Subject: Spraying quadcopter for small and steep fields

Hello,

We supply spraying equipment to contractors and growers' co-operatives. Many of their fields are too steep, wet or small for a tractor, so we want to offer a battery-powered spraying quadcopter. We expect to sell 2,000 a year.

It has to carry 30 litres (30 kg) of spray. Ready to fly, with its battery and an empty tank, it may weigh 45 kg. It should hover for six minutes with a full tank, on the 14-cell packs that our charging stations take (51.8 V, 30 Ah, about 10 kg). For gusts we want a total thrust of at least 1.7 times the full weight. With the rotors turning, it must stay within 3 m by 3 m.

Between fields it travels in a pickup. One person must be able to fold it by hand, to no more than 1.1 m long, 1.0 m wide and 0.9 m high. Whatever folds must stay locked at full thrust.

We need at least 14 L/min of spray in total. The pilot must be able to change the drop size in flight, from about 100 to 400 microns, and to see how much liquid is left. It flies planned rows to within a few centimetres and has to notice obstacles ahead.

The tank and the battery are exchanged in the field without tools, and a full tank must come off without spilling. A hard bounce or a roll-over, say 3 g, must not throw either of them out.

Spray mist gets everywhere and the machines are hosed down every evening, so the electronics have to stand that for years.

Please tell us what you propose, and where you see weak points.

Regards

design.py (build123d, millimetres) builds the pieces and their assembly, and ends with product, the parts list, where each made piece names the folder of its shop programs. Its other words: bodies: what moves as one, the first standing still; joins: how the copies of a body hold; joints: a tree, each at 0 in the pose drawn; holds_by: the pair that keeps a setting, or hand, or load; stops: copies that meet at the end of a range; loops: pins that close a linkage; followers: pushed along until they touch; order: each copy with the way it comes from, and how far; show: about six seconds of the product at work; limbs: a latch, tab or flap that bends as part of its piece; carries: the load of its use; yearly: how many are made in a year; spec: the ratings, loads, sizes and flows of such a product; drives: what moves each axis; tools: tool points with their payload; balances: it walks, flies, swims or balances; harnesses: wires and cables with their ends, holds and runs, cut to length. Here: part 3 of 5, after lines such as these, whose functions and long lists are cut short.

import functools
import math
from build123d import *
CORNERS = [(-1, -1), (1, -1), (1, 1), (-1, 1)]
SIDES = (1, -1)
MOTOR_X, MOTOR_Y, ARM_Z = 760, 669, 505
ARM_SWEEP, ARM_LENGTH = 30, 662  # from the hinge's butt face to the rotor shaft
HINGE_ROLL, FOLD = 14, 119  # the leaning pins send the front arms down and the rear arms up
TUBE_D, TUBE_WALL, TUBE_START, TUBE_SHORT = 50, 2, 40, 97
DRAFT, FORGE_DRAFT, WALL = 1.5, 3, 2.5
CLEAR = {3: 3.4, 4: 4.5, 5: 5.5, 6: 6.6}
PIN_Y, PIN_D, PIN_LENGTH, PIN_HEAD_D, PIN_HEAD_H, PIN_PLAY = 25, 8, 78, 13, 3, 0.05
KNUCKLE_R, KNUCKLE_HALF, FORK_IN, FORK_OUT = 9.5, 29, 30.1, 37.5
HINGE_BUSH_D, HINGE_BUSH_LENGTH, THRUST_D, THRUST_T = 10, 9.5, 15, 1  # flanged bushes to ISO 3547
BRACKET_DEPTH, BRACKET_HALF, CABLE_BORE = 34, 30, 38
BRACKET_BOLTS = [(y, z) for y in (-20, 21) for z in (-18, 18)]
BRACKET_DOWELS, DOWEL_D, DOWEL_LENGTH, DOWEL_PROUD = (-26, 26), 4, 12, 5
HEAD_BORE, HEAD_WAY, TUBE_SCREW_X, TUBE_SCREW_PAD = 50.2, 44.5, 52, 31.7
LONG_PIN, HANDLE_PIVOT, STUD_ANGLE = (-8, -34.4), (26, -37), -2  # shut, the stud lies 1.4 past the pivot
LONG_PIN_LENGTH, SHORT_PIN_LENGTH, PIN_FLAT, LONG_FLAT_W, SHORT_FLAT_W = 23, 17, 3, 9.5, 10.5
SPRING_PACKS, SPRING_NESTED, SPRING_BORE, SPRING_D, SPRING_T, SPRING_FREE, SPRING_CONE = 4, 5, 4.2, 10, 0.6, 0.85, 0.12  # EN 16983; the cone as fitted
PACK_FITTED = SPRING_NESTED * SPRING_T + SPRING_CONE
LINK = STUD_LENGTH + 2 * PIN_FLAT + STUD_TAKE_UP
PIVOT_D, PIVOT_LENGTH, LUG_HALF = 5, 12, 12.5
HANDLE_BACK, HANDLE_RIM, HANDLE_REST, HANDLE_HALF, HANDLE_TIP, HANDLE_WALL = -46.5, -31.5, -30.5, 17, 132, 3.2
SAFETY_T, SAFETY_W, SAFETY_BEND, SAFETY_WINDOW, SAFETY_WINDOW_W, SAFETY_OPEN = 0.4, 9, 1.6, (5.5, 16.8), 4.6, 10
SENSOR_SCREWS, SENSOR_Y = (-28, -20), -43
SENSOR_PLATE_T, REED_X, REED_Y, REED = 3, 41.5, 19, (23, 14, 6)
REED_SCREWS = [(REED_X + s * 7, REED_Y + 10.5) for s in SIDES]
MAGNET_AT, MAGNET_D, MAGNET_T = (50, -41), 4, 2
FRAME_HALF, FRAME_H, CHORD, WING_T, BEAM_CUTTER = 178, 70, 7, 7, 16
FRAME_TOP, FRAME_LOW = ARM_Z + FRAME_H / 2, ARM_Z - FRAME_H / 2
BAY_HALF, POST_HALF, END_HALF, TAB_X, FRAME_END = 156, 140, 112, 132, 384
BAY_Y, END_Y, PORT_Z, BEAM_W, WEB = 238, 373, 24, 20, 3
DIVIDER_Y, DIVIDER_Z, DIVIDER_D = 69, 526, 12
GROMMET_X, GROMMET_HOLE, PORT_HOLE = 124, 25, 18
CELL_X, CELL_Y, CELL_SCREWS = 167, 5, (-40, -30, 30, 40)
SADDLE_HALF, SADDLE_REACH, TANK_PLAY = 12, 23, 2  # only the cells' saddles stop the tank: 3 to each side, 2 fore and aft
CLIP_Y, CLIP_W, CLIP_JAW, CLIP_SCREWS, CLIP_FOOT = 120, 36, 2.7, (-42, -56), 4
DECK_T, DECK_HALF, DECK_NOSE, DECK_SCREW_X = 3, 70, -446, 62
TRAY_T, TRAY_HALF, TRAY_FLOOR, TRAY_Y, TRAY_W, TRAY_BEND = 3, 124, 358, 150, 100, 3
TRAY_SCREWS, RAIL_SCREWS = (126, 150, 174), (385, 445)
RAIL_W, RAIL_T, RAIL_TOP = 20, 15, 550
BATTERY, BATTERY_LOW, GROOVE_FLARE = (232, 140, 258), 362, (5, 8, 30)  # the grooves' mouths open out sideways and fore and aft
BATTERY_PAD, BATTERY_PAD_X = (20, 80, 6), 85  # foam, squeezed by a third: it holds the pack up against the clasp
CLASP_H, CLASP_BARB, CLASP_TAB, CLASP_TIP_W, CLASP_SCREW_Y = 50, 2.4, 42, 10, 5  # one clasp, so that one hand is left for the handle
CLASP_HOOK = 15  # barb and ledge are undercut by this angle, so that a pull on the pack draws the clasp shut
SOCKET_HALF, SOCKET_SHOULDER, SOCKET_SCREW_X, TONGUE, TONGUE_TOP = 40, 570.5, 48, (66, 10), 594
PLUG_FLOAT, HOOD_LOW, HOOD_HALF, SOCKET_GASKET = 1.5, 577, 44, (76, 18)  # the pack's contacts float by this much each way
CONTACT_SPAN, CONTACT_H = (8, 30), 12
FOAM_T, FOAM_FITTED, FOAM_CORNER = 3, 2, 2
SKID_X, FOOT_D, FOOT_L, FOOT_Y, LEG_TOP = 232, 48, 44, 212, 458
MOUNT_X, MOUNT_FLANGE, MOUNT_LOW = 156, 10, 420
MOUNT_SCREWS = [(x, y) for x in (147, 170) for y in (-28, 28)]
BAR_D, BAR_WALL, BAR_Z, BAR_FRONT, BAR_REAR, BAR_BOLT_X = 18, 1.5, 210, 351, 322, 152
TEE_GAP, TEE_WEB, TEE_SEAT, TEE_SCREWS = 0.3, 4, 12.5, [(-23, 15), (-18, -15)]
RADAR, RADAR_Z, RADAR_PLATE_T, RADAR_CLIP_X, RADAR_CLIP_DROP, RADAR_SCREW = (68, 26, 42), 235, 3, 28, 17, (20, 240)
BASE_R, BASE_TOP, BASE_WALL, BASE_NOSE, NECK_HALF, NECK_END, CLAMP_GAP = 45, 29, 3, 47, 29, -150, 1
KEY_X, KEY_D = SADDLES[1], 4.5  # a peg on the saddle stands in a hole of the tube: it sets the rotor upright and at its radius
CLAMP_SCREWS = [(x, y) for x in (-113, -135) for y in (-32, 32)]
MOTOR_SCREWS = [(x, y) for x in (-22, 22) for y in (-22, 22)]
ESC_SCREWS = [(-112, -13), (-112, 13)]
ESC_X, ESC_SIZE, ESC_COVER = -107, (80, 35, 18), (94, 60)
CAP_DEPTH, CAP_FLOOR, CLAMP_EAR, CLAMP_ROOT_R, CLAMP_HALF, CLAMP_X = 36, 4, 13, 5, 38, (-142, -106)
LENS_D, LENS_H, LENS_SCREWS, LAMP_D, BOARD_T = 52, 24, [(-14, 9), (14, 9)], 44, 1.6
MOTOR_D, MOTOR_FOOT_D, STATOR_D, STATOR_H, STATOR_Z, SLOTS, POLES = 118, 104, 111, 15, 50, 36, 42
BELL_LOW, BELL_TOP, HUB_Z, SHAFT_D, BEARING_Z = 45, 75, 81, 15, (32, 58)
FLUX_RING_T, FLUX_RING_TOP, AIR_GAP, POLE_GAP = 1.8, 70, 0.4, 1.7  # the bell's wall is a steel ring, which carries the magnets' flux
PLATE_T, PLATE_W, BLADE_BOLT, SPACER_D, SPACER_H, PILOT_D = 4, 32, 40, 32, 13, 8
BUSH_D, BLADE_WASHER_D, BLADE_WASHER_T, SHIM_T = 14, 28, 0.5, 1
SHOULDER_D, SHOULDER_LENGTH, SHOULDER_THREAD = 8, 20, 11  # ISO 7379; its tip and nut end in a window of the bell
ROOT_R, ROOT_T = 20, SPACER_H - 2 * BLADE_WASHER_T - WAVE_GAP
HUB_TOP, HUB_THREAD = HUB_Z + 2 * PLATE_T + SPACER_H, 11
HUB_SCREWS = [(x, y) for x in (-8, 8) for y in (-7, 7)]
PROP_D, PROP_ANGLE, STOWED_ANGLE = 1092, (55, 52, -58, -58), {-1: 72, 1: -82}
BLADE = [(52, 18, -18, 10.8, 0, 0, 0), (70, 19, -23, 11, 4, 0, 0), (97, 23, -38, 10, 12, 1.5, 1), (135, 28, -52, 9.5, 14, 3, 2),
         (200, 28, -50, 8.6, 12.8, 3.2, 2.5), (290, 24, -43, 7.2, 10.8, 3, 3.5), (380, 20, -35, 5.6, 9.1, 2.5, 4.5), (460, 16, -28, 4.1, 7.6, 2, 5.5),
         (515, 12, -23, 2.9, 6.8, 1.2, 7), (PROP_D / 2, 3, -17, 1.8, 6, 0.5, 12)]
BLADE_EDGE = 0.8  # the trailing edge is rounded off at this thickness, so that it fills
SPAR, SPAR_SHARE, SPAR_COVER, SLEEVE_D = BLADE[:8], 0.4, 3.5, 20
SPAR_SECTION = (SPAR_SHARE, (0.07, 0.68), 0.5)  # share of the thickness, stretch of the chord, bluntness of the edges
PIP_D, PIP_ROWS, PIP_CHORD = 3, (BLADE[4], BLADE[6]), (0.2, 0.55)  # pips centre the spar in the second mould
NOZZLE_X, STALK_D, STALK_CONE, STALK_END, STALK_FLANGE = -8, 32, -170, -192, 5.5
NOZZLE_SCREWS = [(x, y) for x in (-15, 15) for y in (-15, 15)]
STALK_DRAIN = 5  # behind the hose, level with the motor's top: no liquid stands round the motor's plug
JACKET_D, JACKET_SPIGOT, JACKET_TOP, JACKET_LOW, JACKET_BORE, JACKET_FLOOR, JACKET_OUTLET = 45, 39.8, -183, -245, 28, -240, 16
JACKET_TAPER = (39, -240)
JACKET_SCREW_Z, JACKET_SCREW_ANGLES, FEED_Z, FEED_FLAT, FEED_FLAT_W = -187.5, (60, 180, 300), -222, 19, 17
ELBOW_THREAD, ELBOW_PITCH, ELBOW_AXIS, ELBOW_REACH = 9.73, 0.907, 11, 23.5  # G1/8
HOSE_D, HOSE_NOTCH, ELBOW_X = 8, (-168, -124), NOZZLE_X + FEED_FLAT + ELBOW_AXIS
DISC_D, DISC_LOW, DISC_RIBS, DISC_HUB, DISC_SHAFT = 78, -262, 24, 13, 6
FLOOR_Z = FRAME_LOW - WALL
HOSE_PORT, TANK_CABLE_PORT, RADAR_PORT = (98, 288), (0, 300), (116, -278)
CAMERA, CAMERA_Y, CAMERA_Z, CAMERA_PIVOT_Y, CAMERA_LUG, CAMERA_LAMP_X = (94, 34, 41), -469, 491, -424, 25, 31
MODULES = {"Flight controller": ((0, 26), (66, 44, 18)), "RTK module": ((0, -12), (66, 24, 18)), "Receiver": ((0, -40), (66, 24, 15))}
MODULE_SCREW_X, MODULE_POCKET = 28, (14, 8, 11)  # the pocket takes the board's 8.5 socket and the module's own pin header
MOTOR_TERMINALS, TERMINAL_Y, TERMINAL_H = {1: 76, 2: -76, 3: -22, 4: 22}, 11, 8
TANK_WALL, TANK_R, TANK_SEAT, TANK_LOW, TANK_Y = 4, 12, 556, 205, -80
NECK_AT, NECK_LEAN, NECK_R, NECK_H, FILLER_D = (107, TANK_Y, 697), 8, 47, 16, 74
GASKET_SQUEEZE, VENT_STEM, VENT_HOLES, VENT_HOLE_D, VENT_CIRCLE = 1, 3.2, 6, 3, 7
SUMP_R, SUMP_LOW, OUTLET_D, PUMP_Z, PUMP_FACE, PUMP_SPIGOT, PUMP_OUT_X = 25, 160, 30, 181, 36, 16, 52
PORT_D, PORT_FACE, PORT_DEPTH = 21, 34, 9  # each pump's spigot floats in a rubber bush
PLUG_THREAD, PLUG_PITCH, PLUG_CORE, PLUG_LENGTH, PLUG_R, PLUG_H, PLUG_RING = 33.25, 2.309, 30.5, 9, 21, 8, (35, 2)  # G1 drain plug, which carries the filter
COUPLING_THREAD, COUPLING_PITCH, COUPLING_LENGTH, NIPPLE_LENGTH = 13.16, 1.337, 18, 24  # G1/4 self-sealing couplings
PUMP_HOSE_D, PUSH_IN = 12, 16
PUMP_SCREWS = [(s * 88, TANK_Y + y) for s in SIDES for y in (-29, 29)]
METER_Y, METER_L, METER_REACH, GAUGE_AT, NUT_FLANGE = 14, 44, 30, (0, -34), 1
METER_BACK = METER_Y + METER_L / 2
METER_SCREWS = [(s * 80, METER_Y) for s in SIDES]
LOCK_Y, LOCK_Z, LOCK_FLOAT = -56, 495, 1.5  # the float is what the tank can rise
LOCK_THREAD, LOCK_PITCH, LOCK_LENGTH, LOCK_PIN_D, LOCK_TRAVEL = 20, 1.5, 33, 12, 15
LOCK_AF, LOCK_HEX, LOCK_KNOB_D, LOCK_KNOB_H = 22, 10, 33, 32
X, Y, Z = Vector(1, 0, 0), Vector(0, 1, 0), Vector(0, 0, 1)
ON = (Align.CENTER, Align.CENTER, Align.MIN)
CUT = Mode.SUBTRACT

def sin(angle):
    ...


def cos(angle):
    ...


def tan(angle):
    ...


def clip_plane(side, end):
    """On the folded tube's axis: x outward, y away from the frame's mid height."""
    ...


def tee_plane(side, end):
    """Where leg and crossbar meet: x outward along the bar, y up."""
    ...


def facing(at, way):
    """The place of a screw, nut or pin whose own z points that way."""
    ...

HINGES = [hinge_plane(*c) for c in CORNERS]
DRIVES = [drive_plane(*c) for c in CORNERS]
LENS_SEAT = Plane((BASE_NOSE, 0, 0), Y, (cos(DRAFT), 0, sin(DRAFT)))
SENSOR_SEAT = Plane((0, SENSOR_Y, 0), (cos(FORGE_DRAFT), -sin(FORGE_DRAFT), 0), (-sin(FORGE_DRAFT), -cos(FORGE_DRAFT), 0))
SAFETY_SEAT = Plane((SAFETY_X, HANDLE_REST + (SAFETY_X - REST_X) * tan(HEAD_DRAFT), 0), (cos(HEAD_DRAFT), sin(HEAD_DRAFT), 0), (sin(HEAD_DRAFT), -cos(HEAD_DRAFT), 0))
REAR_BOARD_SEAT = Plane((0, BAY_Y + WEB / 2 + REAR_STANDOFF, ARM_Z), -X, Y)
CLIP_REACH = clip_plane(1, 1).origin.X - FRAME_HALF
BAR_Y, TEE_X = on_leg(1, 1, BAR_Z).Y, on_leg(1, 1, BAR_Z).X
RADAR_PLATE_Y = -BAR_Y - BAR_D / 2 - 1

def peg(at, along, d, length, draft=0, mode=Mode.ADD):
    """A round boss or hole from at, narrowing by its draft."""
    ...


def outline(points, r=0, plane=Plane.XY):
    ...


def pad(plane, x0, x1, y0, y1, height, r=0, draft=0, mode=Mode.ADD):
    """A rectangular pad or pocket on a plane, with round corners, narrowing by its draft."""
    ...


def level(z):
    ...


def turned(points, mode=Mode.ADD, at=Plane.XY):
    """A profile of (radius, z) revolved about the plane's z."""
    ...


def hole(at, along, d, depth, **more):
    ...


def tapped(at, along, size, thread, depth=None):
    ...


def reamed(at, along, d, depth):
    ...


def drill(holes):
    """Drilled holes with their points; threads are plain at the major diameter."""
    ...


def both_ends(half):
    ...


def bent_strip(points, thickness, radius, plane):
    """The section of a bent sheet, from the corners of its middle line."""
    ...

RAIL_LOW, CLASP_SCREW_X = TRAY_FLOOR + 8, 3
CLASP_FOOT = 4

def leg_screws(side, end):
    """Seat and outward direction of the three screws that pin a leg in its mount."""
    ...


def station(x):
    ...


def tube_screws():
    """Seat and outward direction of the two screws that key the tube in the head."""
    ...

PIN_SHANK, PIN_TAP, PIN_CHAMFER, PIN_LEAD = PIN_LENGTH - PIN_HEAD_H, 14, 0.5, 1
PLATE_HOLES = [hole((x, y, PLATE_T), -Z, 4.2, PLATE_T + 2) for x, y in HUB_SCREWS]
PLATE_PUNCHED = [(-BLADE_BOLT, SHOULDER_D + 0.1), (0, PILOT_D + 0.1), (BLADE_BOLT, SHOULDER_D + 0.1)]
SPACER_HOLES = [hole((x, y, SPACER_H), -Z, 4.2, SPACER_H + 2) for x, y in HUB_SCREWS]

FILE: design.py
def make_blade_plate():
    with BuildPart() as plate:
        with BuildSketch():
            SlotCenterToCenter(2 * BLADE_BOLT, PLATE_W)
        extrude(amount=PLATE_T)
        for x, d in PLATE_PUNCHED:
            peg((x, 0, 0), Z, d, PLATE_T, mode=CUT)
        drill(PLATE_HOLES)
    return plate.part


def make_hub_spacer():
    with BuildPart() as spacer:
        Cylinder(SPACER_D / 2, SPACER_H, align=ON)
        chamfer(spacer.edges().filter_by(GeomType.CIRCLE), PIN_CHAMFER)
        peg((0, 0, 0), Z, PILOT_D + 0.1, SPACER_H, mode=CUT)
        drill(SPACER_HOLES)
    return spacer.part


def mean_line(row, s):
    """The point of an aerofoil's mean line at a share s of its chord."""
    r, lead, trail, _, angle, camber, rise = row
    y = lead + (trail - lead) * s
    return Vector(r - BLADE_BOLT, y, rise + y * tan(angle) + 4 * camber * s * (1 - s))


def blade_faces(row, share=1, chord=(0, 1), blunt=0):
    """The upper and the lower line of one aerofoil, or of the spar inside it, each from its leading to its trailing edge."""
    half, lines = share * row[3] / 2, []
    for side in SIDES:
        points = []
        for k in range(13):
            s = chord[0] + (chord[1] - chord[0]) * (1 - cos(15 * k)) / 2
            height = half * sin(15 * min(k, 12 - k)) ** (1 - blunt) * (1.5 - 1.6 * s + 0.5 * s ** 2)
            points.append(mean_line(row, s) + Z * (side * max(height, BLADE_EDGE / 2) if 0 < k < 12 else 0))
        lines.append(Edge.make_spline(points, parameters=list(range(13))))
    return lines


ROOT_FLAT, ROOT_REACH, GATE_FLAT = 16, 50, 0.5 - ROOT_R


def blade_root(share=1, cover=0):
    """A solid eye, which runs out as a wedge into the aerofoil."""
    r, half, point = ROOT_R - cover, share * ROOT_T / 2, 6 - cover
    with BuildPart() as root:
        with BuildSketch():
            Circle(r)
            add(outline([(0, -r), (ROOT_FLAT + 6, -r), (ROOT_REACH, -point), (ROOT_REACH, point), (ROOT_FLAT, r), (0, r)]))
            split(bisect_by=station(GATE_FLAT + cover))
        extrude(amount=half, both=True, taper=DRAFT)
        edge = [(-r, half), (ROOT_FLAT, half), (ROOT_REACH, share)]
        extrude(outline(both_ends(edge), plane=Plane.XZ), r, both=True, mode=Mode.INTERSECT)
    return root.part


def spar_eye():
    with BuildPart() as eye:
        add(blade_root(SPAR_SHARE, SPAR_COVER))
        for side in SIDES:
            peg((0, 0, 0), Z * side, SLEEVE_D, ROOT_T / 2, DRAFT)
    return eye.part


def spar_pips(side):
    with BuildPart() as pips:
        for row in PIP_ROWS:
            for s in PIP_CHORD:
                peg(mean_line(row, s) + Z * (side * 0.5), Z * side, PIP_D, ROOT_T / 2)
    return pips.part


@functools.cache
def aerofoil():
    return Solid.make_loft([Wire(blade_faces(row)) for row in BLADE])


@functools.cache
def spar_body():
    with BuildPart() as spar:
        add(Solid.make_loft([Wire(blade_faces(row, *SPAR_SECTION)) for row in SPAR], ruled=True))
        add(spar_eye())
    return spar.part


BLADE_HOLES = [reamed((0, 0, ROOT_T / 2), -Z, BUSH_D + 0.1, ROOT_T + 5)]


@functools.cache
def make_spar_ccw():
    with BuildPart() as spar:
        add([spar_pips(side) for side in SIDES])
        add(aerofoil(), mode=Mode.INTERSECT)
        add(spar_body())
        drill(BLADE_HOLES)
    return spar.part


def make_spar_cw():
    with BuildPart() as spar:
        mirror(make_spar_ccw(), Plane.XZ)
    return spar.part


@functools.cache
def make_blade_ccw():
    with BuildPart() as blade:
        add(aerofoil())
        add(blade_root())
        add(spar_body(), mode=CUT)
        add([spar_pips(side) for side in SIDES], mode=CUT)
    return blade.part


def make_blade_cw():
    with BuildPart() as blade:
        mirror(make_blade_ccw(), Plane.XZ)
    return blade.part


# ---- Nozzle
def radial(angle):
    return Vector(cos(angle), sin(angle), 0)


STALK_HOLES = [*[hole(radial(a) * (JACKET_D / 2) + Z * JACKET_SCREW_Z, -radial(a), CLEAR[3], 5) for a in JACKET_SCREW_ANGLES],
               hole((JACKET_D / 2, 0, JACKET_TOP + 1), -X, STALK_DRAIN, 7)]
STALK_BORE = [(STALK_D / 2 - 3.6, -CAP_DEPTH), (STALK_D / 2 - 2.2, STALK_CONE - 1), (JACKET_SPIGOT / 2 - 1, JACKET_TOP + 1.5), (JACKET_SPIGOT / 2 - 1, JACKET_TOP),
              (JACKET_SPIGOT / 2 + 0.05, JACKET_TOP), (JACKET_SPIGOT / 2 + 0.15, STALK_END)]


def make_nozzle_stalk(moulded=False):
    with BuildPart() as stalk:
        turned([(0, -CAP_DEPTH), (STALK_D / 2, -CAP_DEPTH), (STALK_D / 2, STALK_CONE), (JACKET_D / 2, JACKET_TOP + 1), (JACKET_D / 2, STALK_END), (0, STALK_END)])
        with BuildPart():  # flange, drafted both ways from the parting
            extrude(outline([(20, -20), (20.4, 0), (20, 20), (-20, 20), (-20.4, 0), (-20, -20)], 5, level(-CAP_DEPTH)), -STALK_FLANGE - 1)
            for side in SIDES:
                split(bisect_by=Plane((0, side * NOZZLE_SCREWS[-1][1], -CAP_DEPTH - STALK_FLANGE), z_dir=(0, -side * sin(0.6), cos(0.6))))
        turned([(0, -CAP_DEPTH), *STALK_BORE, (0, STALK_END)], CUT)
        pad(station(10), -5.5, 5.5, *HOSE_NOTCH, 8, 4, -1, CUT)  # the hose comes down inside and leaves here, on the outward side
        for x, y in NOZZLE_SCREWS:
            peg((x, y, -CAP_DEPTH), -Z, CLEAR[3] + 0.2, STALK_FLANGE + 1, 1, CUT)
        if not moulded:
            drill(STALK_HOLES)
    return stalk.part


JACKET_HOLES = [*[tapped(radial(a) * (JACKET_SPIGOT / 2) + Z * JACKET_SCREW_Z, -radial(a), 3, 7, 9) for a in JACKET_SCREW_ANGLES],
                hole((FEED_FLAT, 0, FEED_Z), -X, 8.8, 13, tap=ELBOW_THREAD, tap_depth=8, pitch=ELBOW_PITCH)]  # G1/8 port
JACKET_NOSE = 30


def make_nozzle_jacket():
    """The spray runs round the motor, cooling it, and drops on the middle of the disc."""
    spigot, bore = JACKET_SPIGOT / 2, JACKET_BORE / 2
    with BuildPart() as jacket:
        turned([(bore + 1, JACKET_TOP), (spigot - PIN_CHAMFER, JACKET_TOP), (spigot, JACKET_TOP - PIN_CHAMFER), (spigot, STALK_END), (JACKET_D / 2, STALK_END),
                (JACKET_TAPER[0] / 2, JACKET_TAPER[1]), (JACKET_NOSE / 2, JACKET_LOW), (JACKET_OUTLET / 2, JACKET_LOW), (JACKET_OUTLET / 2, JACKET_FLOOR),
                (bore, JACKET_FLOOR), (bore, JACKET_TOP - 2)])
        pad(station(FEED_FLAT), -15, 15, FEED_Z - FEED_FLAT_W / 2, FEED_Z + FEED_FLAT_W / 2, 5, mode=CUT)
        drill(JACKET_HOLES)
    return jacket.part


DISC_RIM = DISC_LOW + 4


def make_spray_disc():
    r = DISC_D / 2
    with BuildPart() as disc:
        with BuildSketch(level(DISC_LOW)):
            with PolarLocations(r / 2 + 6, DISC_RIBS):
                Rectangle(r - 13, 1.7)
        extrude(amount=16, taper=1)
        turned([(0, DISC_LOW + 1), (20, DISC_LOW + 1), (r, DISC_RIM + 1), (r, DISC_RIM + 4), (18, DISC_LOW + 15), (0, DISC_LOW + 15)], Mode.INTERSECT)
        turned([(0, DISC_LOW), (20, DISC_LOW), (r, DISC_RIM), (r, DISC_RIM + 2), (20, DISC_LOW + 2), (5.4, DISC_LOW + 2), (5, DISC_LOW + DISC_HUB), (0, DISC_LOW + DISC_HUB)])
        with BuildSketch(level(DISC_LOW + DISC_HUB)):  # D bore for the motor's shaft
            Circle(DISC_SHAFT / 2 + 0.12)
            add(outline([(2.62, -4), (4, -4), (4, 4), (2.62, 4)]), mode=CUT)
        extrude(amount=3 - DISC_HUB, taper=0.55, mode=CUT)
        peg((0, 0, DISC_LOW), Z, CLEAR[3], 3, mode=CUT)
    return disc.part


# ---- Bought parts, to their outside sizes
SCREW_HEADS = {"ISO4762": {3: (5.5, 3, 2.5), 4: (7, 4, 3), 5: (8.5, 5, 4), 6: (10, 6, 5)},
               "ISO7380": {3: (5.7, 1.65, 2), 4: (7.6, 2.2, 2.5), 5: (9.5, 2.75, 3), 6: (10.5, 3.3, 4)}}  # diameter, height, key
LOCK_NUTS = {3: (5.5, 2.4, 4), 4: (7, 3.2, 5), 6: (10, 5.2, 7)}  # ISO 10511: across flats, hexagon, height


def hexagon(across, z, height, mode=Mode.ADD):
    extrude(outline([(across / 2 / cos(30) * cos(a), across / 2 / cos(30) * sin(a)) for a in range(0, 360, 60)], plane=level(z)), height, mode=mode)


@functools.cache
def make_fastener(name):
    standard, size = name.split(" M")
    with BuildPart() as part:
        if standard == "ISO10511":
            across, high, height = LOCK_NUTS[int(size)]
            hexagon(across, 0, high)
            peg((0, 0, high), Z, across - 0.4, height - high, 15)
            peg((0, 0, 0), Z, int(size), height, mode=CUT)
        else:
            d, length = map(int, size.split("x"))
            head, height, key = SCREW_HEADS[standard][d]
            crown = [(head / 2, 0.9 * height), (0.45 * head, height)] if standard == "ISO4762" else [(head / 2, 0.15 * height), (0.42 * head, 0.55 * height), (0.26 * head, height)]
            turned([(0, -length), (0.4 * d, -length), (d / 2, 0.1 * d - length), (d / 2, 0), (head / 2, 0), *crown, (0, height)])
            hexagon(key, height, -0.55 * height, CUT)
    return part.part


def make_dowel(d, length):
    with BuildPart() as pin:
        Cylinder(d / 2, length, align=ON)
        chamfer(pin.edges().filter_by(GeomType.CIRCLE), min(0.3, length / 10))
    return pin.part


def make_hinge_bush():
    r, outer = PIN_D / 2, HINGE_BUSH_D / 2 + 0.02
    with BuildPart() as bush:
        turned([(r, THRUST_T - HINGE_BUSH_LENGTH), (outer - 0.3, THRUST_T - HINGE_BUSH_LENGTH), (outer, THRUST_T - HINGE_BUSH_LENGTH + 0.6), (outer, 0), (THRUST_D / 2, 0),
                (THRUST_D / 2, THRUST_T), (r + 0.6, THRUST_T), (r, THRUST_T - 0.6)])
    return bush.part


def make_latch_springs():
    """The packs lie face to face and back to back; the stack is drawn as one piece."""
    with BuildPart() as stack:
        for k in range(SPRING_PACKS):
            seat, rim = (SPRING_BORE / 2, SPRING_D / 2)[::(-1) ** k]
            land, z = math.copysign(0.3, rim - seat), k * PACK_FITTED
            turned([(seat, z), (seat + land, z), (rim, z + SPRING_CONE), (rim, z + PACK_FITTED), (rim - land, z + PACK_FITTED), (seat, z + PACK_FITTED - SPRING_CONE)])
    return stack.part


def make_shoulder_screw():
    r, tip = SHOULDER_D / 2, -SHOULDER_LENGTH - SHOULDER_THREAD
    with BuildPart() as screw:
        turned([(0, tip), (2.4, tip), (3, tip + 0.6), (3, -SHOULDER_LENGTH), (r, -SHOULDER_LENGTH), (r, 0), (6.5, 0), (6.5, 5), (6, 5.5), (0, 5.5)])
        hexagon(4, 5.5, -3.3, CUT)
    return screw.part


def make_o_ring(bore, cord):
    with BuildPart() as ring:
        Torus((bore + cord) / 2, cord / 2)
    return ring.part


def make_standoff(length, stud=0):
    with BuildPart() as post:
        hexagon(5.5, 0, length)
        peg((0, 0, length), -Z, 3, length - (0.3 if stud else 0), mode=CUT)
        if stud:
            peg((0, 0, 0), -Z, 3, stud)
    return post.part


def make_grommet(hole_d, panel):
    r, face = hole_d / 2, panel / 2
    with BuildPart() as grommet:
        turned([(r - 3, face + 1), (r - 1.5, face + 2.5), (r + 1.5, face + 2.5), (r + 2.5, face), (r, face), (r, -face), (r + 1, -face), (r - 0.5, -face - 2.5),
                (r - 2, -face - 2.5), (r - 3, -face - 1)])
    return grommet.part


def make_p_clip():  # drawn shut, without its slit
    """The bar runs along x through the origin; the legs hang down, flat on the plate in front."""
    r = BAR_D / 2
    with BuildPart() as clip:
        peg((-6, 0, 0), X, BAR_D + 2, 12)
        pad(station(-6), -r - 1, -r + 1, -RADAR_CLIP_DROP - 6, 0, 12)
        peg((-6, 0, 0), X, BAR_D, 12, mode=CUT)
        peg((0, -r - 2, -RADAR_CLIP_DROP), Y, CLEAR[4], 4, mode=CUT)
    return clip.part


def make_tank_nut():
    """Drawn as set: its bulb and its sealed flange grip the tank's floor."""
    with BuildPart() as nut:
        bulb = [(3, TANK_WALL), (4.3, TANK_WALL), (4.3, TANK_WALL + 0.8), (3, TANK_WALL + 1.4)]
        turned([(2, -NUT_FLANGE), (5, -NUT_FLANGE), (5, 0), (3, 0), *bulb, (3, 13), (0, 13), (0, 11), (2, 11)])
    return nut.part


TUBE_LENGTH = ARM_LENGTH - TUBE_SHORT - TUBE_START


def make_arm_tube():
    with BuildPart() as tube:
        peg((TUBE_START, 0, 0), X, TUBE_D, TUBE_LENGTH)
        peg((TUBE_START, 0, 0), X, TUBE_D - 2 * TUBE_WALL, TUBE_LENGTH, mode=CUT)
        peg((TUBE_SCREW_X, 0, -TUBE_D), Z, CLEAR[5], 2 * TUBE_D, mode=CUT)
        for side in SIDES:  # for the motor base's peg, whichever way the hinge leans
            way = Vector(0, side * sin(HINGE_ROLL), cos(HINGE_ROLL))
            peg(X * (ARM_LENGTH + KEY_X) - way * TUBE_D, way, KEY_D + 0.1, 2 * TUBE_D, mode=CUT)
    return tube.part


def make_latch_sensor():
    """It hangs under its plate; the reed lies 7 from the shut handle's magnet."""
    long, wide, high = REED
    with BuildPart() as sensor:
        pad(Plane.XY, REED_X - long / 2, REED_X + long / 2, REED_Y, REED_Y + wide, -high / 2, 1)
        pad(Plane.XY, REED_X - long / 2, REED_X + long / 2, REED_Y, REED_Y + wide / 2, -high, 1)
        for x, y in REED_SCREWS:
            peg((x, y, 0), -Z, 3.2, high, mode=CUT)
    return sensor.part


def make_motor_foot():
    with BuildPart() as foot:
        r = MOTOR_FOOT_D / 2
        turned([(0, BASE_TOP), (r - 4, BASE_TOP), (r, BASE_TOP + 4), (r, 38), (21, 38), (21, 55), (38, 55), (38, STATOR_Z), (40, STATOR_Z),
                (40, STATOR_Z + STATOR_H), (38, STATOR_Z + STATOR_H), (38, 58), (21, 58), (21, 67), (0, 67)])
        with BuildSketch(level(38)):  # cooling fins under the bell
            with PolarLocations(r - 7, SLOTS):
                Rectangle(13, 3)
        extrude(amount=6)
        peg((0, 0, BASE_TOP), Z, 28, 40, mode=CUT)
        peg((0, 0, BEARING_Z[0] + 9), -Z, 32, 15, mode=CUT)
        peg((0, 0, BEARING_Z[1]), Z, 32, 10, mode=CUT)
        for x, y in MOTOR_SCREWS:
            peg((x, y, BASE_TOP), Z, 5, 10, mode=CUT)
    return foot.part


def make_motor_stator():
    with BuildPart() as stator:
        with BuildSketch(level(STATOR_Z)):
            Circle(43)
            with PolarLocations(STATOR_D / 2 - 7, SLOTS):
                Rectangle(13.9, 3.6)
            Circle(40, mode=CUT)
        extrude(amount=STATOR_H)
    return stator.part


def make_motor_winding():
    with BuildPart() as winding:
        with Locations((0, 0, STATOR_Z + STATOR_H / 2)):
            with PolarLocations(49, SLOTS):
                Box(10, 7, STATOR_H + 5)
                Box(10, 3.7, STATOR_H, mode=CUT)
        turned([(43, STATOR_Z - 4), (46, STATOR_Z - 4), (46, STATOR_Z - 2), (43, STATOR_Z - 2)])
    return winding.part

def make_motor_bell():
    r, spigot, inside, low = MOTOR_D / 2, MOTOR_D / 2 - FLUX_RING_T, STATOR_D / 2, STATOR_Z + STATOR_H + 1
    with BuildPart() as bell:
        turned([(0, BEARING_Z[0] - 2), (10, BEARING_Z[0] - 2), (10, BEARING_Z[0]), (SHAFT_D / 2, BEARING_Z[0]), (SHAFT_D / 2, BEARING_Z[1] + 9), (10, BEARING_Z[1] + 9),
                (10, BELL_TOP - 4), (inside, BELL_TOP - 4), (inside, low), (spigot, low), (spigot, FLUX_RING_TOP), (r, FLUX_RING_TOP),
                (r, BELL_TOP - 1.5), (r - 1.5, BELL_TOP), (25, BELL_TOP), (22, HUB_Z), (PILOT_D / 2, HUB_Z), (PILOT_D / 2, HUB_TOP - 1), (PILOT_D / 2 - 1, HUB_TOP), (0, HUB_TOP)])
        with BuildSketch(level(BELL_TOP)):  # air leaves between the spokes
            with PolarLocations(40, 8):
                RectangleRounded(20, 16, 4)
        extrude(amount=-4, mode=CUT)
        for x, y in HUB_SCREWS:
            peg((x, y, HUB_Z), -Z, 4, HUB_THREAD, mode=CUT)
    return bell.part


def make_motor_flux_ring():
    r = MOTOR_D / 2
    with BuildPart() as ring:
        turned([(r - FLUX_RING_T, BELL_LOW), (r, BELL_LOW), (r, FLUX_RING_TOP), (r - FLUX_RING_T, FLUX_RING_TOP)])
    return ring.part


def make_motor_magnets():
    with BuildPart() as ring:
        with BuildSketch(level(STATOR_Z)):
            Circle(MOTOR_D / 2 - FLUX_RING_T)
            Circle(STATOR_D / 2 + AIR_GAP, mode=CUT)
            with PolarLocations(STATOR_D / 2 + AIR_GAP, POLES):
                Rectangle(2.2, POLE_GAP, mode=CUT)
        extrude(amount=STATOR_H)
    return ring.part


def make_speed_controller():
    long, wide, high = ESC_SIZE
    with BuildPart() as unit:
        pad(level(BASE_TOP), ESC_X - long / 2, ESC_X + long / 2, -wide / 2, wide / 2, high, 4)
        for x, y in ESC_SCREWS:
            peg((x, y, BASE_TOP), Z, 3, 7, mode=CUT)
    return unit.part


NOZZLE_SEAL_Z, NOZZLE_CAN_LOW = JACKET_TOP - 12, JACKET_FLOOR + 3


def make_nozzle_motor():
    r, seal = JACKET_BORE / 2 - 0.05, NOZZLE_SEAL_Z
    with BuildPart() as motor:
        turned([(0, JACKET_TOP + 1), (r + 2.5, JACKET_TOP + 1), (r + 2.5, JACKET_TOP), (r, JACKET_TOP), (r, seal + 1.4), (12.4, seal + 1.4), (12.4, seal - 1.4), (r, seal - 1.4),
                (r, seal - 4), (11.5, seal - 4), (11.5, NOZZLE_CAN_LOW), (DISC_SHAFT / 2 + 0.03, NOZZLE_CAN_LOW), (DISC_SHAFT / 2 + 0.03, NOZZLE_CAN_LOW + 6),
                (7, NOZZLE_CAN_LOW + 6), (7, seal - 6), (0, seal - 6)])
        for a in JACKET_SCREW_ANGLES:  # the jacket's screws end in these and keep it from turning
            peg(radial(a) * 15 + Z * JACKET_SCREW_Z, -radial(a), 3.1, 4, mode=CUT)
    return motor.part


def make_nozzle_rotor():
    with BuildPart() as rotor:
        peg((0, 0, DISC_LOW + 3), Z, DISC_SHAFT, 40)
        peg((0, 0, NOZZLE_CAN_LOW + 6.05), Z, 13.4, NOZZLE_SEAL_Z - NOZZLE_CAN_LOW - 12.1)
        pad(level(DISC_LOW), 2.5, 4, -4, 4, DISC_HUB + 1, mode=CUT)
        peg((0, 0, DISC_LOW + 3), Z, 3, 8, mode=CUT)
    return rotor.part


def make_push_in_elbow():
    with BuildPart() as elbow:
        hexagon(13, 0, 4)
        peg((0, 0, 0), -Z, ELBOW_THREAD, 6)
        peg((0, 0, 4), Z, 14, ELBOW_AXIS + 4)
        fillet(elbow.faces().sort_by(Axis.Z)[-1].edges(), 1.4)
        peg((0, 0, ELBOW_AXIS), X, 13, ELBOW_REACH)
        peg((0, 0, -6), Z, 5.6, ELBOW_AXIS + 9, mode=CUT)
        peg((0, 0, ELBOW_AXIS), X, 5, 8, mode=CUT)
        peg((6, 0, ELBOW_AXIS), X, HOSE_D + 0.2, 20, mode=CUT)
    return elbow.part


PUMP_AXIS, PUMP_OUT_Y, PUMP_END = Plane((0, TANK_Y, PUMP_Z), Y, X), TANK_Y + 40, 131


def push_in_socket(mouth, inward):
    """The release collar and the bore of a push-in fitting for 12 mm tube, to ISO 14743."""
    peg(mouth, inward, PUMP_HOSE_D + 5, 4)
    peg(mouth, inward, PUMP_HOSE_D + 0.2, PUSH_IN, mode=CUT)


def make_right_pump():
    spigot, foot = PUMP_SPIGOT / 2, TANK_LOW - NUT_FLANGE
    with BuildPart() as pump:
        turned([(0, 23), (spigot - 1, 23), (spigot, 25), (spigot, PUMP_FACE), (18, PUMP_FACE), (22, 41), (22, 78), (18, 84),
                (18, 104), (20, 108), (20, PUMP_END - 2), (18, PUMP_END), (0, PUMP_END)], at=PUMP_AXIS)
        pad(level(foot), 79, 97, TANK_Y - 36, TANK_Y + 36, -6, 5)
        peg((PUMP_OUT_X, TANK_Y, PUMP_Z), Y, 21, PUMP_OUT_Y - TANK_Y - 3)
        for x, reach in ((55, 33), (118, 26)):  # drain plug and breather
            peg((x, TANK_Y, PUMP_Z), -Z, 8, reach)
        turned([(0, 23), (5.5, 23), (5.5, 45), (19, 45), (19, 59), (2.53, 59), (2.53, 84), (9, 84), (9, 120), (0, 120)], CUT, PUMP_AXIS)
        push_in_socket((PUMP_OUT_X, PUMP_OUT_Y, PUMP_Z), -Y)
        peg((PUMP_OUT_X, TANK_Y, PUMP_Z), Y, 8, 40, mode=CUT)
        for x, y in PUMP_SCREWS[:2]:
            peg((x, y, foot), -Z, CLEAR[4], 6, mode=CUT)
    return pump.part


def make_left_pump():
    with BuildPart() as pump:
        mirror(make_right_pump(), Plane.YZ)
    return pump.part


def make_pump_impeller():
    with BuildPart() as impeller:
        turned([(0, 55), (17, 55), (17, 57), (2.5, 57), (2.5, 84.05), (8.5, 84.05), (8.5, 119.95), (0, 119.95)])
        with BuildSketch(level(55)):
            with PolarLocations(11.4, 6):
                Rectangle(11, 1.5)
        extrude(amount=-8)
    return impeller.part


def make_flow_meter():
    foot = TANK_LOW - NUT_FLANGE
    with BuildPart() as meter:
        pad(level(foot), -68, 68, METER_Y - METER_L / 2, METER_Y + METER_L / 2, -36, 6)
        pad(level(foot), -88, 88, METER_Y - 9, METER_Y + 9, -6, 5)
        for side in SIDES:
            inlet = Vector(side * PUMP_OUT_X, METER_Y - METER_REACH, PUMP_Z)
            peg(inlet + Y * 3, Y, 21, METER_REACH)
            push_in_socket(inlet, Y)
            peg(inlet, Y, 8, 2 * METER_REACH, mode=CUT)
            peg((side * PUMP_OUT_X, METER_BACK, PUMP_Z), -Y, COUPLING_THREAD, 11, mode=CUT)
        for x, y in METER_SCREWS:
            peg((x, y, foot), -Z, CLEAR[4], 6, mode=CUT)
    return meter.part


def make_tank_coupling():
    """Its valve shuts when the nipple is drawn, so that the tank lifts out full; it is drawn open."""
    with BuildPart() as body:
        hexagon(19, 0, 6)
        peg((0, 0, 0), -Z, COUPLING_THREAD, 9)
        peg((0, 0, 6), Z, 19, COUPLING_LENGTH - 6)
        pad(level(COUPLING_LENGTH), 8, 13, -5, 5, -7, 1)  # thumb latch
        catch = COUPLING_LENGTH - 3
        turned([(0, -9), (4, -9), (4, 3), (6, 3), (6, catch), (5.5, catch), (6, catch + 1.5), (6, COUPLING_LENGTH), (0, COUPLING_LENGTH)], CUT)
    return body.part


def make_hose_nipple():
    bore = HOSE_D / 2 + 0.1
    with BuildPart() as nipple:
        turned([(3.2, -14.5), (5, -14.5), (5.95, -13), (5.95, -3.05), (5.3, -3.05), (5.3, -1.2), (5.95, -1.2), (5.95, 0), (8, 0), (8, NIPPLE_LENGTH - 3), (6.5, NIPPLE_LENGTH - 3),
                (6.5, NIPPLE_LENGTH), (bore, NIPPLE_LENGTH), (bore, NIPPLE_LENGTH - PUSH_IN), (3.2, NIPPLE_LENGTH - PUSH_IN)])
    return nipple.part


def make_pump_bush():
    bore, r = PUMP_SPIGOT / 2 - 0.3, PORT_D / 2 + 0.25
    with BuildPart() as bush:
        turned([(bore, -PORT_DEPTH), (r - 0.6, -PORT_DEPTH), (r, 1.5 - PORT_DEPTH), (r, 0), (r + 2.2, 0), (r + 2.2, 1.2), (bore + 0.6, 1.2), (bore, 0)])
    return bush.part


PLUG_GROOVE, FILTER_SEAT = 1.5, 2


def make_drain_plug():
    ring, seat, grip = sum(PLUG_RING) / 2, PLUG_LENGTH - FILTER_SEAT, OUTLET_D / 2 - 0.24  # the filter is a push fit, and comes out with it
    with BuildPart() as plug:
        turned([(0, -PLUG_H), (8, -PLUG_H), (PLUG_R, -3), (PLUG_R, 0), (ring + 1.4, 0), (ring + 1.4, -PLUG_GROOVE), (ring - 1.4, -PLUG_GROOVE), (ring - 1.4, 0), (PLUG_THREAD / 2, 0),
                (PLUG_THREAD / 2, PLUG_LENGTH - 0.8), (PLUG_THREAD / 2 - 0.8, PLUG_LENGTH), (grip, PLUG_LENGTH), (grip, seat), (0, seat)])
        hexagon(10, -PLUG_H, 7, CUT)
    return plug.part


def make_outlet_filter():
    """A basket that sits in the plug and fills the tank's outlet; its mesh is drawn as slots."""
    r, seat, top = OUTLET_D / 2 - 0.2, PLUG_LENGTH - FILTER_SEAT, TANK_LOW + TANK_WALL - SUMP_LOW
    with BuildPart() as basket:
        turned([(r - 1.2, seat), (r, seat), (r, top - 1), (r - 0.6, top), (r - 1.2, top)])
        with BuildSketch(level(PLUG_LENGTH + 1)):
            with PolarLocations(r, 8):
                Rectangle(6, 8)
        extrude(amount=top - PLUG_LENGTH - 8, mode=CUT)
    return basket.part


def make_level_gauge():
    with BuildPart() as gauge:
        turned([(0, -10), (11, -10), (11, -2), (5, -2), (5, 418), (4, 420), (0, 420)])
    return gauge.part


def make_gauge_bung():
    with BuildPart() as bung:
        turned([(4.7, -2), (10, -2), (10, 0), (7.4, 0), (7.4, TANK_WALL + 1), (6.8, TANK_WALL + 3), (4.7, TANK_WALL + 3)])
    return bung.part


def make_vent_valve():
    stem = VENT_STEM / 2
    with BuildPart() as valve:
        turned([(0, -2), (4, -1.7), (11, -0.5), (11, 0.2), (9.8, 0.2), (9, -0.3), (stem + 1.4, -0.6), (stem + 1.4, 0), (stem, 0), (stem, WALL), (stem + 0.7, WALL), (stem - 0.6, WALL + 2), (0, WALL + 2)])
    return valve.part


def make_strainer():
    r = FILLER_D / 2 - 0.2
    with BuildPart() as basket:
        turned([(0, -45), (r - 8, -45), (r, NECK_H - 4), (r, NECK_H), (40, NECK_H), (40, NECK_H + 1.5), (r - 1.2, NECK_H + 1.5), (r - 1.2, NECK_H - 4), (r - 9, -43.8), (0, -43.8)])
        with BuildSketch(level(-46)):  # the mesh is drawn as slots
            with PolarLocations(23, 16):
                Rectangle(26, 2)
        extrude(amount=42, mode=CUT)
    return basket.part


def make_load_cell():
    """A bridge along x; its saddle reaches to +y, where it guides the tank's wall."""
    high = TANK_SEAT - FRAME_TOP
    with BuildPart() as cell:
        bridge = [(46, 0), (46, 3), (24, 3), (24, high - 4), (-24, high - 4), (-24, 3), (-46, 3), (-46, 0), (-18, 0), (-18, 2), (18, 2), (18, 0)]
        extrude(outline(bridge, plane=Plane.XZ), 9, both=True)
        pad(level(high - 4), -SADDLE_HALF, SADDLE_HALF, -9, SADDLE_REACH, 4, 3)
        for x in (-13, 13):
            peg((x, -9, 7), Y, 6, 18, mode=CUT)
        for x in CELL_SCREWS:
            peg((x, 0, 0), Z, CLEAR[4], 3, mode=CUT)
    return cell.part


def make_tank_lock():
    with BuildPart() as body:
        peg((0, 0, 0), -Z, LOCK_THREAD, LOCK_LENGTH)
        chamfer(body.edges().group_by(Axis.Z)[0], 0.6 * LOCK_PITCH)
        hexagon(LOCK_AF, 0, LOCK_HEX)
        peg((0, 0, LOCK_HEX), -Z, LOCK_PIN_D + PIN_PLAY, LOCK_HEX + LOCK_LENGTH, mode=CUT)
    return body.part


def make_tank_lock_pin():
    """Its spring holds it out. Pulled and given a quarter turn it stays back, which leaves both hands for the tank."""
    low, r, high = LOCK_HEX + 0.3, LOCK_KNOB_D / 2, LOCK_KNOB_H
    with BuildPart() as pin:
        peg((0, 0, low), -Z, LOCK_PIN_D, low + LOCK_LENGTH + LOCK_TRAVEL)
        chamfer(pin.edges().group_by(Axis.Z)[0], 1)
        with BuildSketch(Plane.XZ):
            with BuildLine():
                neck = Spline((0.62 * r, low), (0.94 * r, low + 0.55 * high), tangents=((-0.1, 1), (1, 0.9)))
                rim = ThreePointArc(neck @ 1, (r, low + 0.65 * high), (0.93 * r, low + 0.76 * high))
                crown = Spline(rim @ 1, (0, low + high), tangents=((-0.6, 0.5), (-1, 0)))
                Polyline(crown @ 1, (0, low), neck @ 0)
            make_face()
        revolve(axis=Axis.Z)
    return pin.part


def make_battery():
    (wide, deep, high), (flare_x, flare_y, flare_h) = BATTERY, GROOVE_FLARE
    top, groove, half = BATTERY_LOW + high, TRAY_HALF - RAIL_T - 0.5, RAIL_W / 2 + 0.3
    ledge = [(x, RAIL_TOP + CLASP_H + (x - TRAY_HALF + RAIL_T) * tan(CLASP_HOOK)) for x in (groove - CLASP_BARB - 1, wide / 2)]
    recess = [*ledge, *[(x, top) for x, _ in ledge[::-1]]]
    with BuildPart() as pack:
        pad(level(BATTERY_LOW), -wide / 2, wide / 2, TRAY_Y - deep / 2, TRAY_Y + deep / 2, high, 14)
        chamfer(pack.faces().sort_by(Axis.Z)[-1].edges(), 6)
        pad(level(HOOD_LOW), -HOOD_HALF, HOOD_HALF, TRAY_Y, BAY_Y + 12, 34, 5)  # hood over the plug
        x, y = (size / 2 + PLUG_FLOAT for size in TONGUE)
        pad(level(HOOD_LOW), -x, x, BAY_Y - y, BAY_Y + y, TONGUE_TOP + 2 - HOOD_LOW, mode=CUT)
        for pole, face in CORNERS:  # a sprung fork grips each pole's blade
            pad(level(HOOD_LOW + 3), pole * CONTACT_SPAN[0], pole * CONTACT_SPAN[1], BAY_Y + face * TONGUE[1] / 2, BAY_Y + face * y, CONTACT_H)
        extrude(bent_strip([(-60, top - 2), (-60, top + 27), (60, top + 27), (60, top - 2)], 9, 8, Plane.XZ.offset(-TRAY_Y)), 11, both=True)  # handle
        peg((0, TRAY_Y + 45, top), Z, 16, 1.5)  # power button
        for side in SIDES:
            pad(level(BATTERY_LOW), side * groove, side * wide, TRAY_Y - half, TRAY_Y + half, high, mode=CUT)
            loft([outline([(side * x, TRAY_Y - y), (side * wide, TRAY_Y - y), (side * wide, TRAY_Y + y), (side * x, TRAY_Y + y)], plane=level(BATTERY_LOW + z))
                  for x, y, z in ((groove - flare_x, half + flare_y, 0), (groove, half, flare_h))], ruled=True, mode=CUT)
            extrude(outline([(side * x, z) for x, z in recess], plane=Plane.XZ.offset(-TRAY_Y)), 16, both=True, mode=CUT)  # ledge for the clasp
            for z in range(BATTERY_LOW + 25, ARM_Z - 30, 20):  # cooling grooves
                pad(Plane.XZ.offset(-TRAY_Y - side * deep / 2), -85, 85, z, z + 8, side * 2, 3, mode=CUT)
    return pack.part


def make_battery_socket():
    x, y = (size / 2 for size in TONGUE)
    with BuildPart() as socket:
        pad(level(FRAME_TOP), -SOCKET_HALF, SOCKET_HALF, BAY_Y - SOCKET_GASKET[1] / 2, REAR_BOARD_SEAT.origin.Y, SOCKET_SHOULDER - FRAME_TOP, 2)
        pad(level(FRAME_TOP), -SOCKET_SCREW_X - 7, SOCKET_SCREW_X + 7, BAY_Y - 8, BAY_Y + 8, 3, 4)
        pad(level(SOCKET_SHOULDER), -x, x, BAY_Y - y, BAY_Y + y, TONGUE_TOP - SOCKET_SHOULDER, 2)
        chamfer(socket.faces().sort_by(Axis.Z)[-1].edges(), PLUG_FLOAT)
        for side in SIDES:
            peg((side * SOCKET_SCREW_X, BAY_Y, FRAME_TOP), Z, CLEAR[4], 3, mode=CUT)
    return socket.part


def make_motor_terminal():
    with BuildPart() as terminal:
        pad(Plane.XY, -6.5, 6.5, -TERMINAL_Y - 7, TERMINAL_Y + 7, TERMINAL_H, 1.5)
        for side in SIDES:
            peg((0, side * TERMINAL_Y, TERMINAL_H), -Z, 5, TERMINAL_H - 0.4, mode=CUT)
    return terminal.part


def make_module(name):
    (x, y), (long, wide, high) = MODULES[name]
    with BuildPart() as case:
        pad(level(BOARD_T), x - long / 2, x + long / 2, y - wide / 2, y + wide / 2, high, 3)
        chamfer(case.faces().sort_by(Axis.Z)[-1].edges(), 1.5)
        with Locations((x, y, BOARD_T)):
            Box(*MODULE_POCKET, align=ON, mode=CUT)
        for side in SIDES:
            peg((side * MODULE_SCREW_X, y, BOARD_T), Z, 3, 7, mode=CUT)
            if name == "Receiver":  # its two whips lie under the hood
                peg((side * 24, y - wide / 2 + 2, BOARD_T + 5), (side * 0.5, -1, -0.08), 7, 62)
    return case.part


def make_rtk_antenna():
    with BuildPart() as antenna:
        turned([(0, -6), (2.5, -6), (2.5, 0), (7, 0), (7, 12), (12, 14), (11.5, 46), (9, 49), (0, 49)])
    return antenna.part


def make_camera():
    wide, deep, high = CAMERA
    face = Plane.XZ.offset(deep / 2 - CAMERA_Y)
    with BuildPart() as camera:
        pad(face, -wide / 2, wide / 2, CAMERA_Z - high / 2, CAMERA_Z + high / 2, -deep)
        fillet(camera.edges().filter_by(Axis.Y).group_by(Axis.Z)[-1], 14)
        fillet(camera.edges().filter_by(Axis.Y).group_by(Axis.Z)[0], 4)
        chamfer(camera.faces().sort_by(Axis.Y)[0].edges(), 2)
        pad(station(-CAMERA_LUG / 2), CAMERA_Y, CAMERA_PIVOT_Y + 8, CAMERA_Z - 8, CAMERA_Z + 8, CAMERA_LUG, 7.5)
        peg((-20, CAMERA_PIVOT_Y, CAMERA_Z), X, 4.2, 40, mode=CUT)
        for x in (-CAMERA_LAMP_X, 0, CAMERA_LAMP_X):
            peg((x, CAMERA_Y - deep / 2, CAMERA_Z - 2), Y, 22, 2, 45, CUT)
            peg((x, CAMERA_Y - deep / 2, CAMERA_Z - 2), Y, 16, 4, mode=CUT)
    return camera.part


def make_camera_glass():
    with BuildPart() as glass:
        Cylinder(8, 3.5, align=ON)
        fillet(glass.faces().sort_by(Axis.Z)[-1].edges(), 1.4)
    return glass.part


def make_radar():
    wide, deep, high = RADAR
    with BuildPart() as radar:
        pad(level(RADAR_PLATE_T), -wide / 2, wide / 2, RADAR_Z - high / 2, RADAR_Z + high / 2, deep, 5)
        fillet(radar.faces().sort_by(Axis.Z)[-1].edges(), 3)
        for side in SIDES:
            peg((side * RADAR_SCREW[0], RADAR_SCREW[1], RADAR_PLATE_T), Z, 4, 8, mode=CUT)
    return radar.part


# ---- Where the copies go
def on(planes, *places):
    return [plane.location * place for plane in planes for place in places or [Pos()]]


def up(z, spots):
    return [Pos(x, y, z) for x, y in spots]


def down(z, spots):
    return [Pos(x, y, z) * Rot(180, 0, 0) for x, y in spots]


def pair(x, y):
    return [(side * x, y) for side in SIDES]


PINS = [Plane(h.from_local_coords((0, PIN_Y, 0)), h.x_dir, h.z_dir * math.copysign(1, h.z_dir.Z)) for h in HINGES]
STUDS = [Plane(h.location * Pos(*LONG_PIN) * Rot(0, 0, STUD_ANGLE)) for h in HINGES]
SENSORS = [Plane(place) for place in on(HINGES, SENSOR_SEAT.location)]
SAFETIES = [Plane(place) for place in on(HINGES, SAFETY_SEAT.location)]
SEALS = [Plane(h.from_local_coords((-BRACKET_DEPTH, 0, 0)), -Z, -h.x_dir) for h in HINGES]
ROTORS = [Plane(d.origin, radial(side * angle), Z) for d, (side, end), angle in zip(DRIVES, CORNERS, PROP_ANGLE)]
BLADE_LIFT = BLADE_WASHER_T + ROOT_T / 2
BLADE_Z = HUB_Z + PLATE_T + BLADE_LIFT
BLADES = [Plane(place) for place in on(ROTORS, *[Rot(0, 0, a) * Pos(BLADE_BOLT, 0, BLADE_Z) for a in (0, 180)])]
LENSES = [Plane(place) for place in on(DRIVES, LENS_SEAT.location)]
CLIPS = [clip_plane(*c) for c in CORNERS]
TEES = [tee_plane(*c) for c in CORNERS]
CELLS = [Plane((0, -BAY_Y, FRAME_TOP), X, Z), *[Plane((s * CELL_X, CELL_Y, FRAME_TOP), Y * s, Z) for s in SIDES]]
LOCKS = [Plane((s * FRAME_HALF, LOCK_Y, LOCK_Z), Y, X * s) for s in SIDES]
RAILS = [Plane((s * (TRAY_HALF - RAIL_T / 2), TRAY_Y, 0), X * s, Z) for s in SIDES]
COUPLINGS = [Plane((s * PUMP_OUT_X, METER_BACK, PUMP_Z), -Z, Y) for s in SIDES]
RADAR_SEAT = Plane.XZ.offset(-RADAR_PLATE_Y)
DECK_TOP, HALF_TURN, TEE_BOLT = FRAME_TOP + DECK_T, Rot(0, 0, 180), [(BAR_BOLT_X - TEE_X, 0)]
CAMERA_GLASS_Y = CAMERA_Y - CAMERA[1] / 2 + 4

PLACES = {
    "End beam": [Pos(0, end * END_Y, ARM_Z) for end in (-1, 1)],
    "Tank beam": [Pos(0, -BAY_Y, ARM_Z)],
    "Battery beam": [Pos(0, BAY_Y, ARM_Z)],
    "Divider": [Pos(0, DIVIDER_Y, DIVIDER_Z)],
    "Bay beam screw": [facing((s * FRAME_HALF, e * BAY_Y, ARM_Z + z), X * s) for s, e in CORNERS for z in (-PORT_Z, PORT_Z)],
    "End beam screw": [facing((s * TAB_X, e * END_Y, ARM_Z + z), X * s) for s, e in CORNERS for z in (-PORT_Z, PORT_Z)],
    "Divider screw": [facing((s * FRAME_HALF, DIVIDER_Y, DIVIDER_Z), X * s) for s in SIDES],
    "Grommet": [facing((s * GROMMET_X, e * BAY_Y, ARM_Z), Y * e) for s, e in CORNERS],
    "Pan grommet": down(FLOOR_Z + WALL / 2, [RADAR_PORT, TANK_CABLE_PORT, *pair(*HOSE_PORT)]),
    "Front arm seal": on(SEALS[:2]),
    "Rear arm seal": on(SEALS[2:]),
    "Nose tape": [Pos(0, 0, FRAME_TOP + FOAM_T / 2) * Rot(0, turn, 0) for turn in (0, 180)],
    "Tail tape": [Pos(0, 0, FRAME_TOP + FOAM_T / 2) * Rot(0, turn, 0) for turn in (0, 180)],
    "Hinge bracket": on(HINGES),
    "Bracket dowel": on(HINGES, *[facing((-BRACKET_DEPTH - DOWEL_PROUD, y, 0), X) for y in BRACKET_DOWELS]),
    "Bracket screw": on(HINGES, *[facing((-BRACKET_DEPTH - WING_T, y, z), -X) for y, z in BRACKET_BOLTS]),
    "Latch sensor": on(SENSORS),
    "Sensor screw": on(SENSORS, *down(-REED[2] / 2, REED_SCREWS)),
    "Sensor plate": on(SENSORS),
    "Sensor plate screw": on(SENSORS, *up(SENSOR_PLATE_T, [(x, 0) for x in SENSOR_SCREWS])),
    "Arm clip": on(CLIPS),
    "Clip screw": on(CLIPS, *[facing((CLIP_FOOT - CLIP_REACH, y, 0), X) for y in CLIP_SCREWS]),
    "Load cell": on(CELLS),
    "Load cell screw": on(CELLS, *up(3, [(x, 0) for x in CELL_SCREWS])),
    **{name: on(LOCKS) for name in ("Tank lock", "Tank lock pin")},
    "Battery tray": [Pos(0, TRAY_Y, 0)],
    "Tray screw": down(FRAME_LOW - TRAY_T, [spot for y in TRAY_SCREWS for spot in pair(CELL_X, y)]),
    "Battery rail": on(RAILS),
    "Rail screw": on(RAILS, *[facing((RAIL_T / 2 + TRAY_T, 0, z), X) for z in RAIL_SCREWS]),
    "Battery pad": up(TRAY_FLOOR, pair(BATTERY_PAD_X, TRAY_Y)),
    "Battery clasp": on(RAILS[:1], Pos(0, 0, RAIL_TOP)),
    "Clasp screw": on(RAILS[:1], *up(RAIL_TOP + CLASP_FOOT, [(CLASP_SCREW_X, s * CLASP_SCREW_Y) for s in SIDES])),
    "Leg": [Pos(), HALF_TURN],
    "Leg mount A": [Pos(), HALF_TURN],
    "Leg mount B": [Pos(), HALF_TURN],
    "Leg screw": [facing(at, out) for s in SIDES for e in SIDES for at, out in leg_screws(s, e)],
    "Mount screw": down(FRAME_LOW - MOUNT_FLANGE, [(s * x, e * BAY_Y + y) for s, e in CORNERS for x, y in MOUNT_SCREWS]),
    "Foot": [facing((s * SKID_X, e * FOOT_Y, FOOT_D / 2), Y) for s in SIDES for e in SIDES],
    "Front crossbar": [Plane((0, -BAR_Y, BAR_Z), X, tee_plane(1, -1).z_dir).location],
    "Rear crossbar": [Plane((0, BAR_Y, BAR_Z), X, tee_plane(1, 1).z_dir).location],
    "Tee half A": on(TEES),
    "Tee half B": on(TEES),
    "Crossbar bolt": on(TEES, *up(TEE_SEAT, TEE_BOLT)),
    "Crossbar nut": on(TEES, *down(-TEE_SEAT, TEE_BOLT)),
    "Tee screw": on(TEES, *up(TEE_WEB, TEE_SCREWS)),
    "Tee nut": on(TEES, *down(-TEE_WEB, TEE_SCREWS)),
    "Arm head": on(HINGES),
    "Arm tube": on(HINGES),
    "Tube screw": on(HINGES, *[facing(at, out) for at, out in tube_screws()]),
    "Hinge bush": on(HINGES, *[facing((0, PIN_Y, s * KNUCKLE_HALF), Z * s) for s in SIDES]),
    "Hinge pin": on(PINS, Pos(0, 0, FORK_OUT)),
    "Hinge pin screw": on(PINS, *down(-FORK_OUT, [(0, 0)])),
    "Long pin": on(STUDS),
    "Latch stud": on(STUDS, Plane((PIN_FLAT, 0, 0), Z, X).location),
    "Short pin": on(STUDS, Pos(LINK, 0, 0)),
    "Latch spring stack": on(STUDS, facing((LINK + PIN_FLAT, 0, 0), X)),
    "Stud screw": on(STUDS, facing((LINK + PIN_FLAT + SPRING_PACKS * PACK_FITTED, 0, 0), X)),
    "Safety catch": on(SAFETIES),
    "Safety catch screw": on(SAFETIES, Pos(0, 0, SAFETY_T)),
    "Latch handle": on(HINGES),
    "Handle pivot": on(HINGES, *[facing((*HANDLE_PIVOT, s * (HANDLE_HALF - PIVOT_LENGTH)), Z * s) for s in SIDES]),
    "Latch magnet": on(HINGES, Pos(*MAGNET_AT, HANDLE_HALF - MAGNET_T - 0.3)),
    **{name: on(DRIVES) for name in ("Motor base", "Tube clamp", "Base cap", "Speed controller", "Controller cover", "Motor foot", "Motor stator", "Motor winding")},
    "Clamp screw": on(DRIVES, *down(-CLAMP_GAP - CLAMP_EAR, CLAMP_SCREWS)),
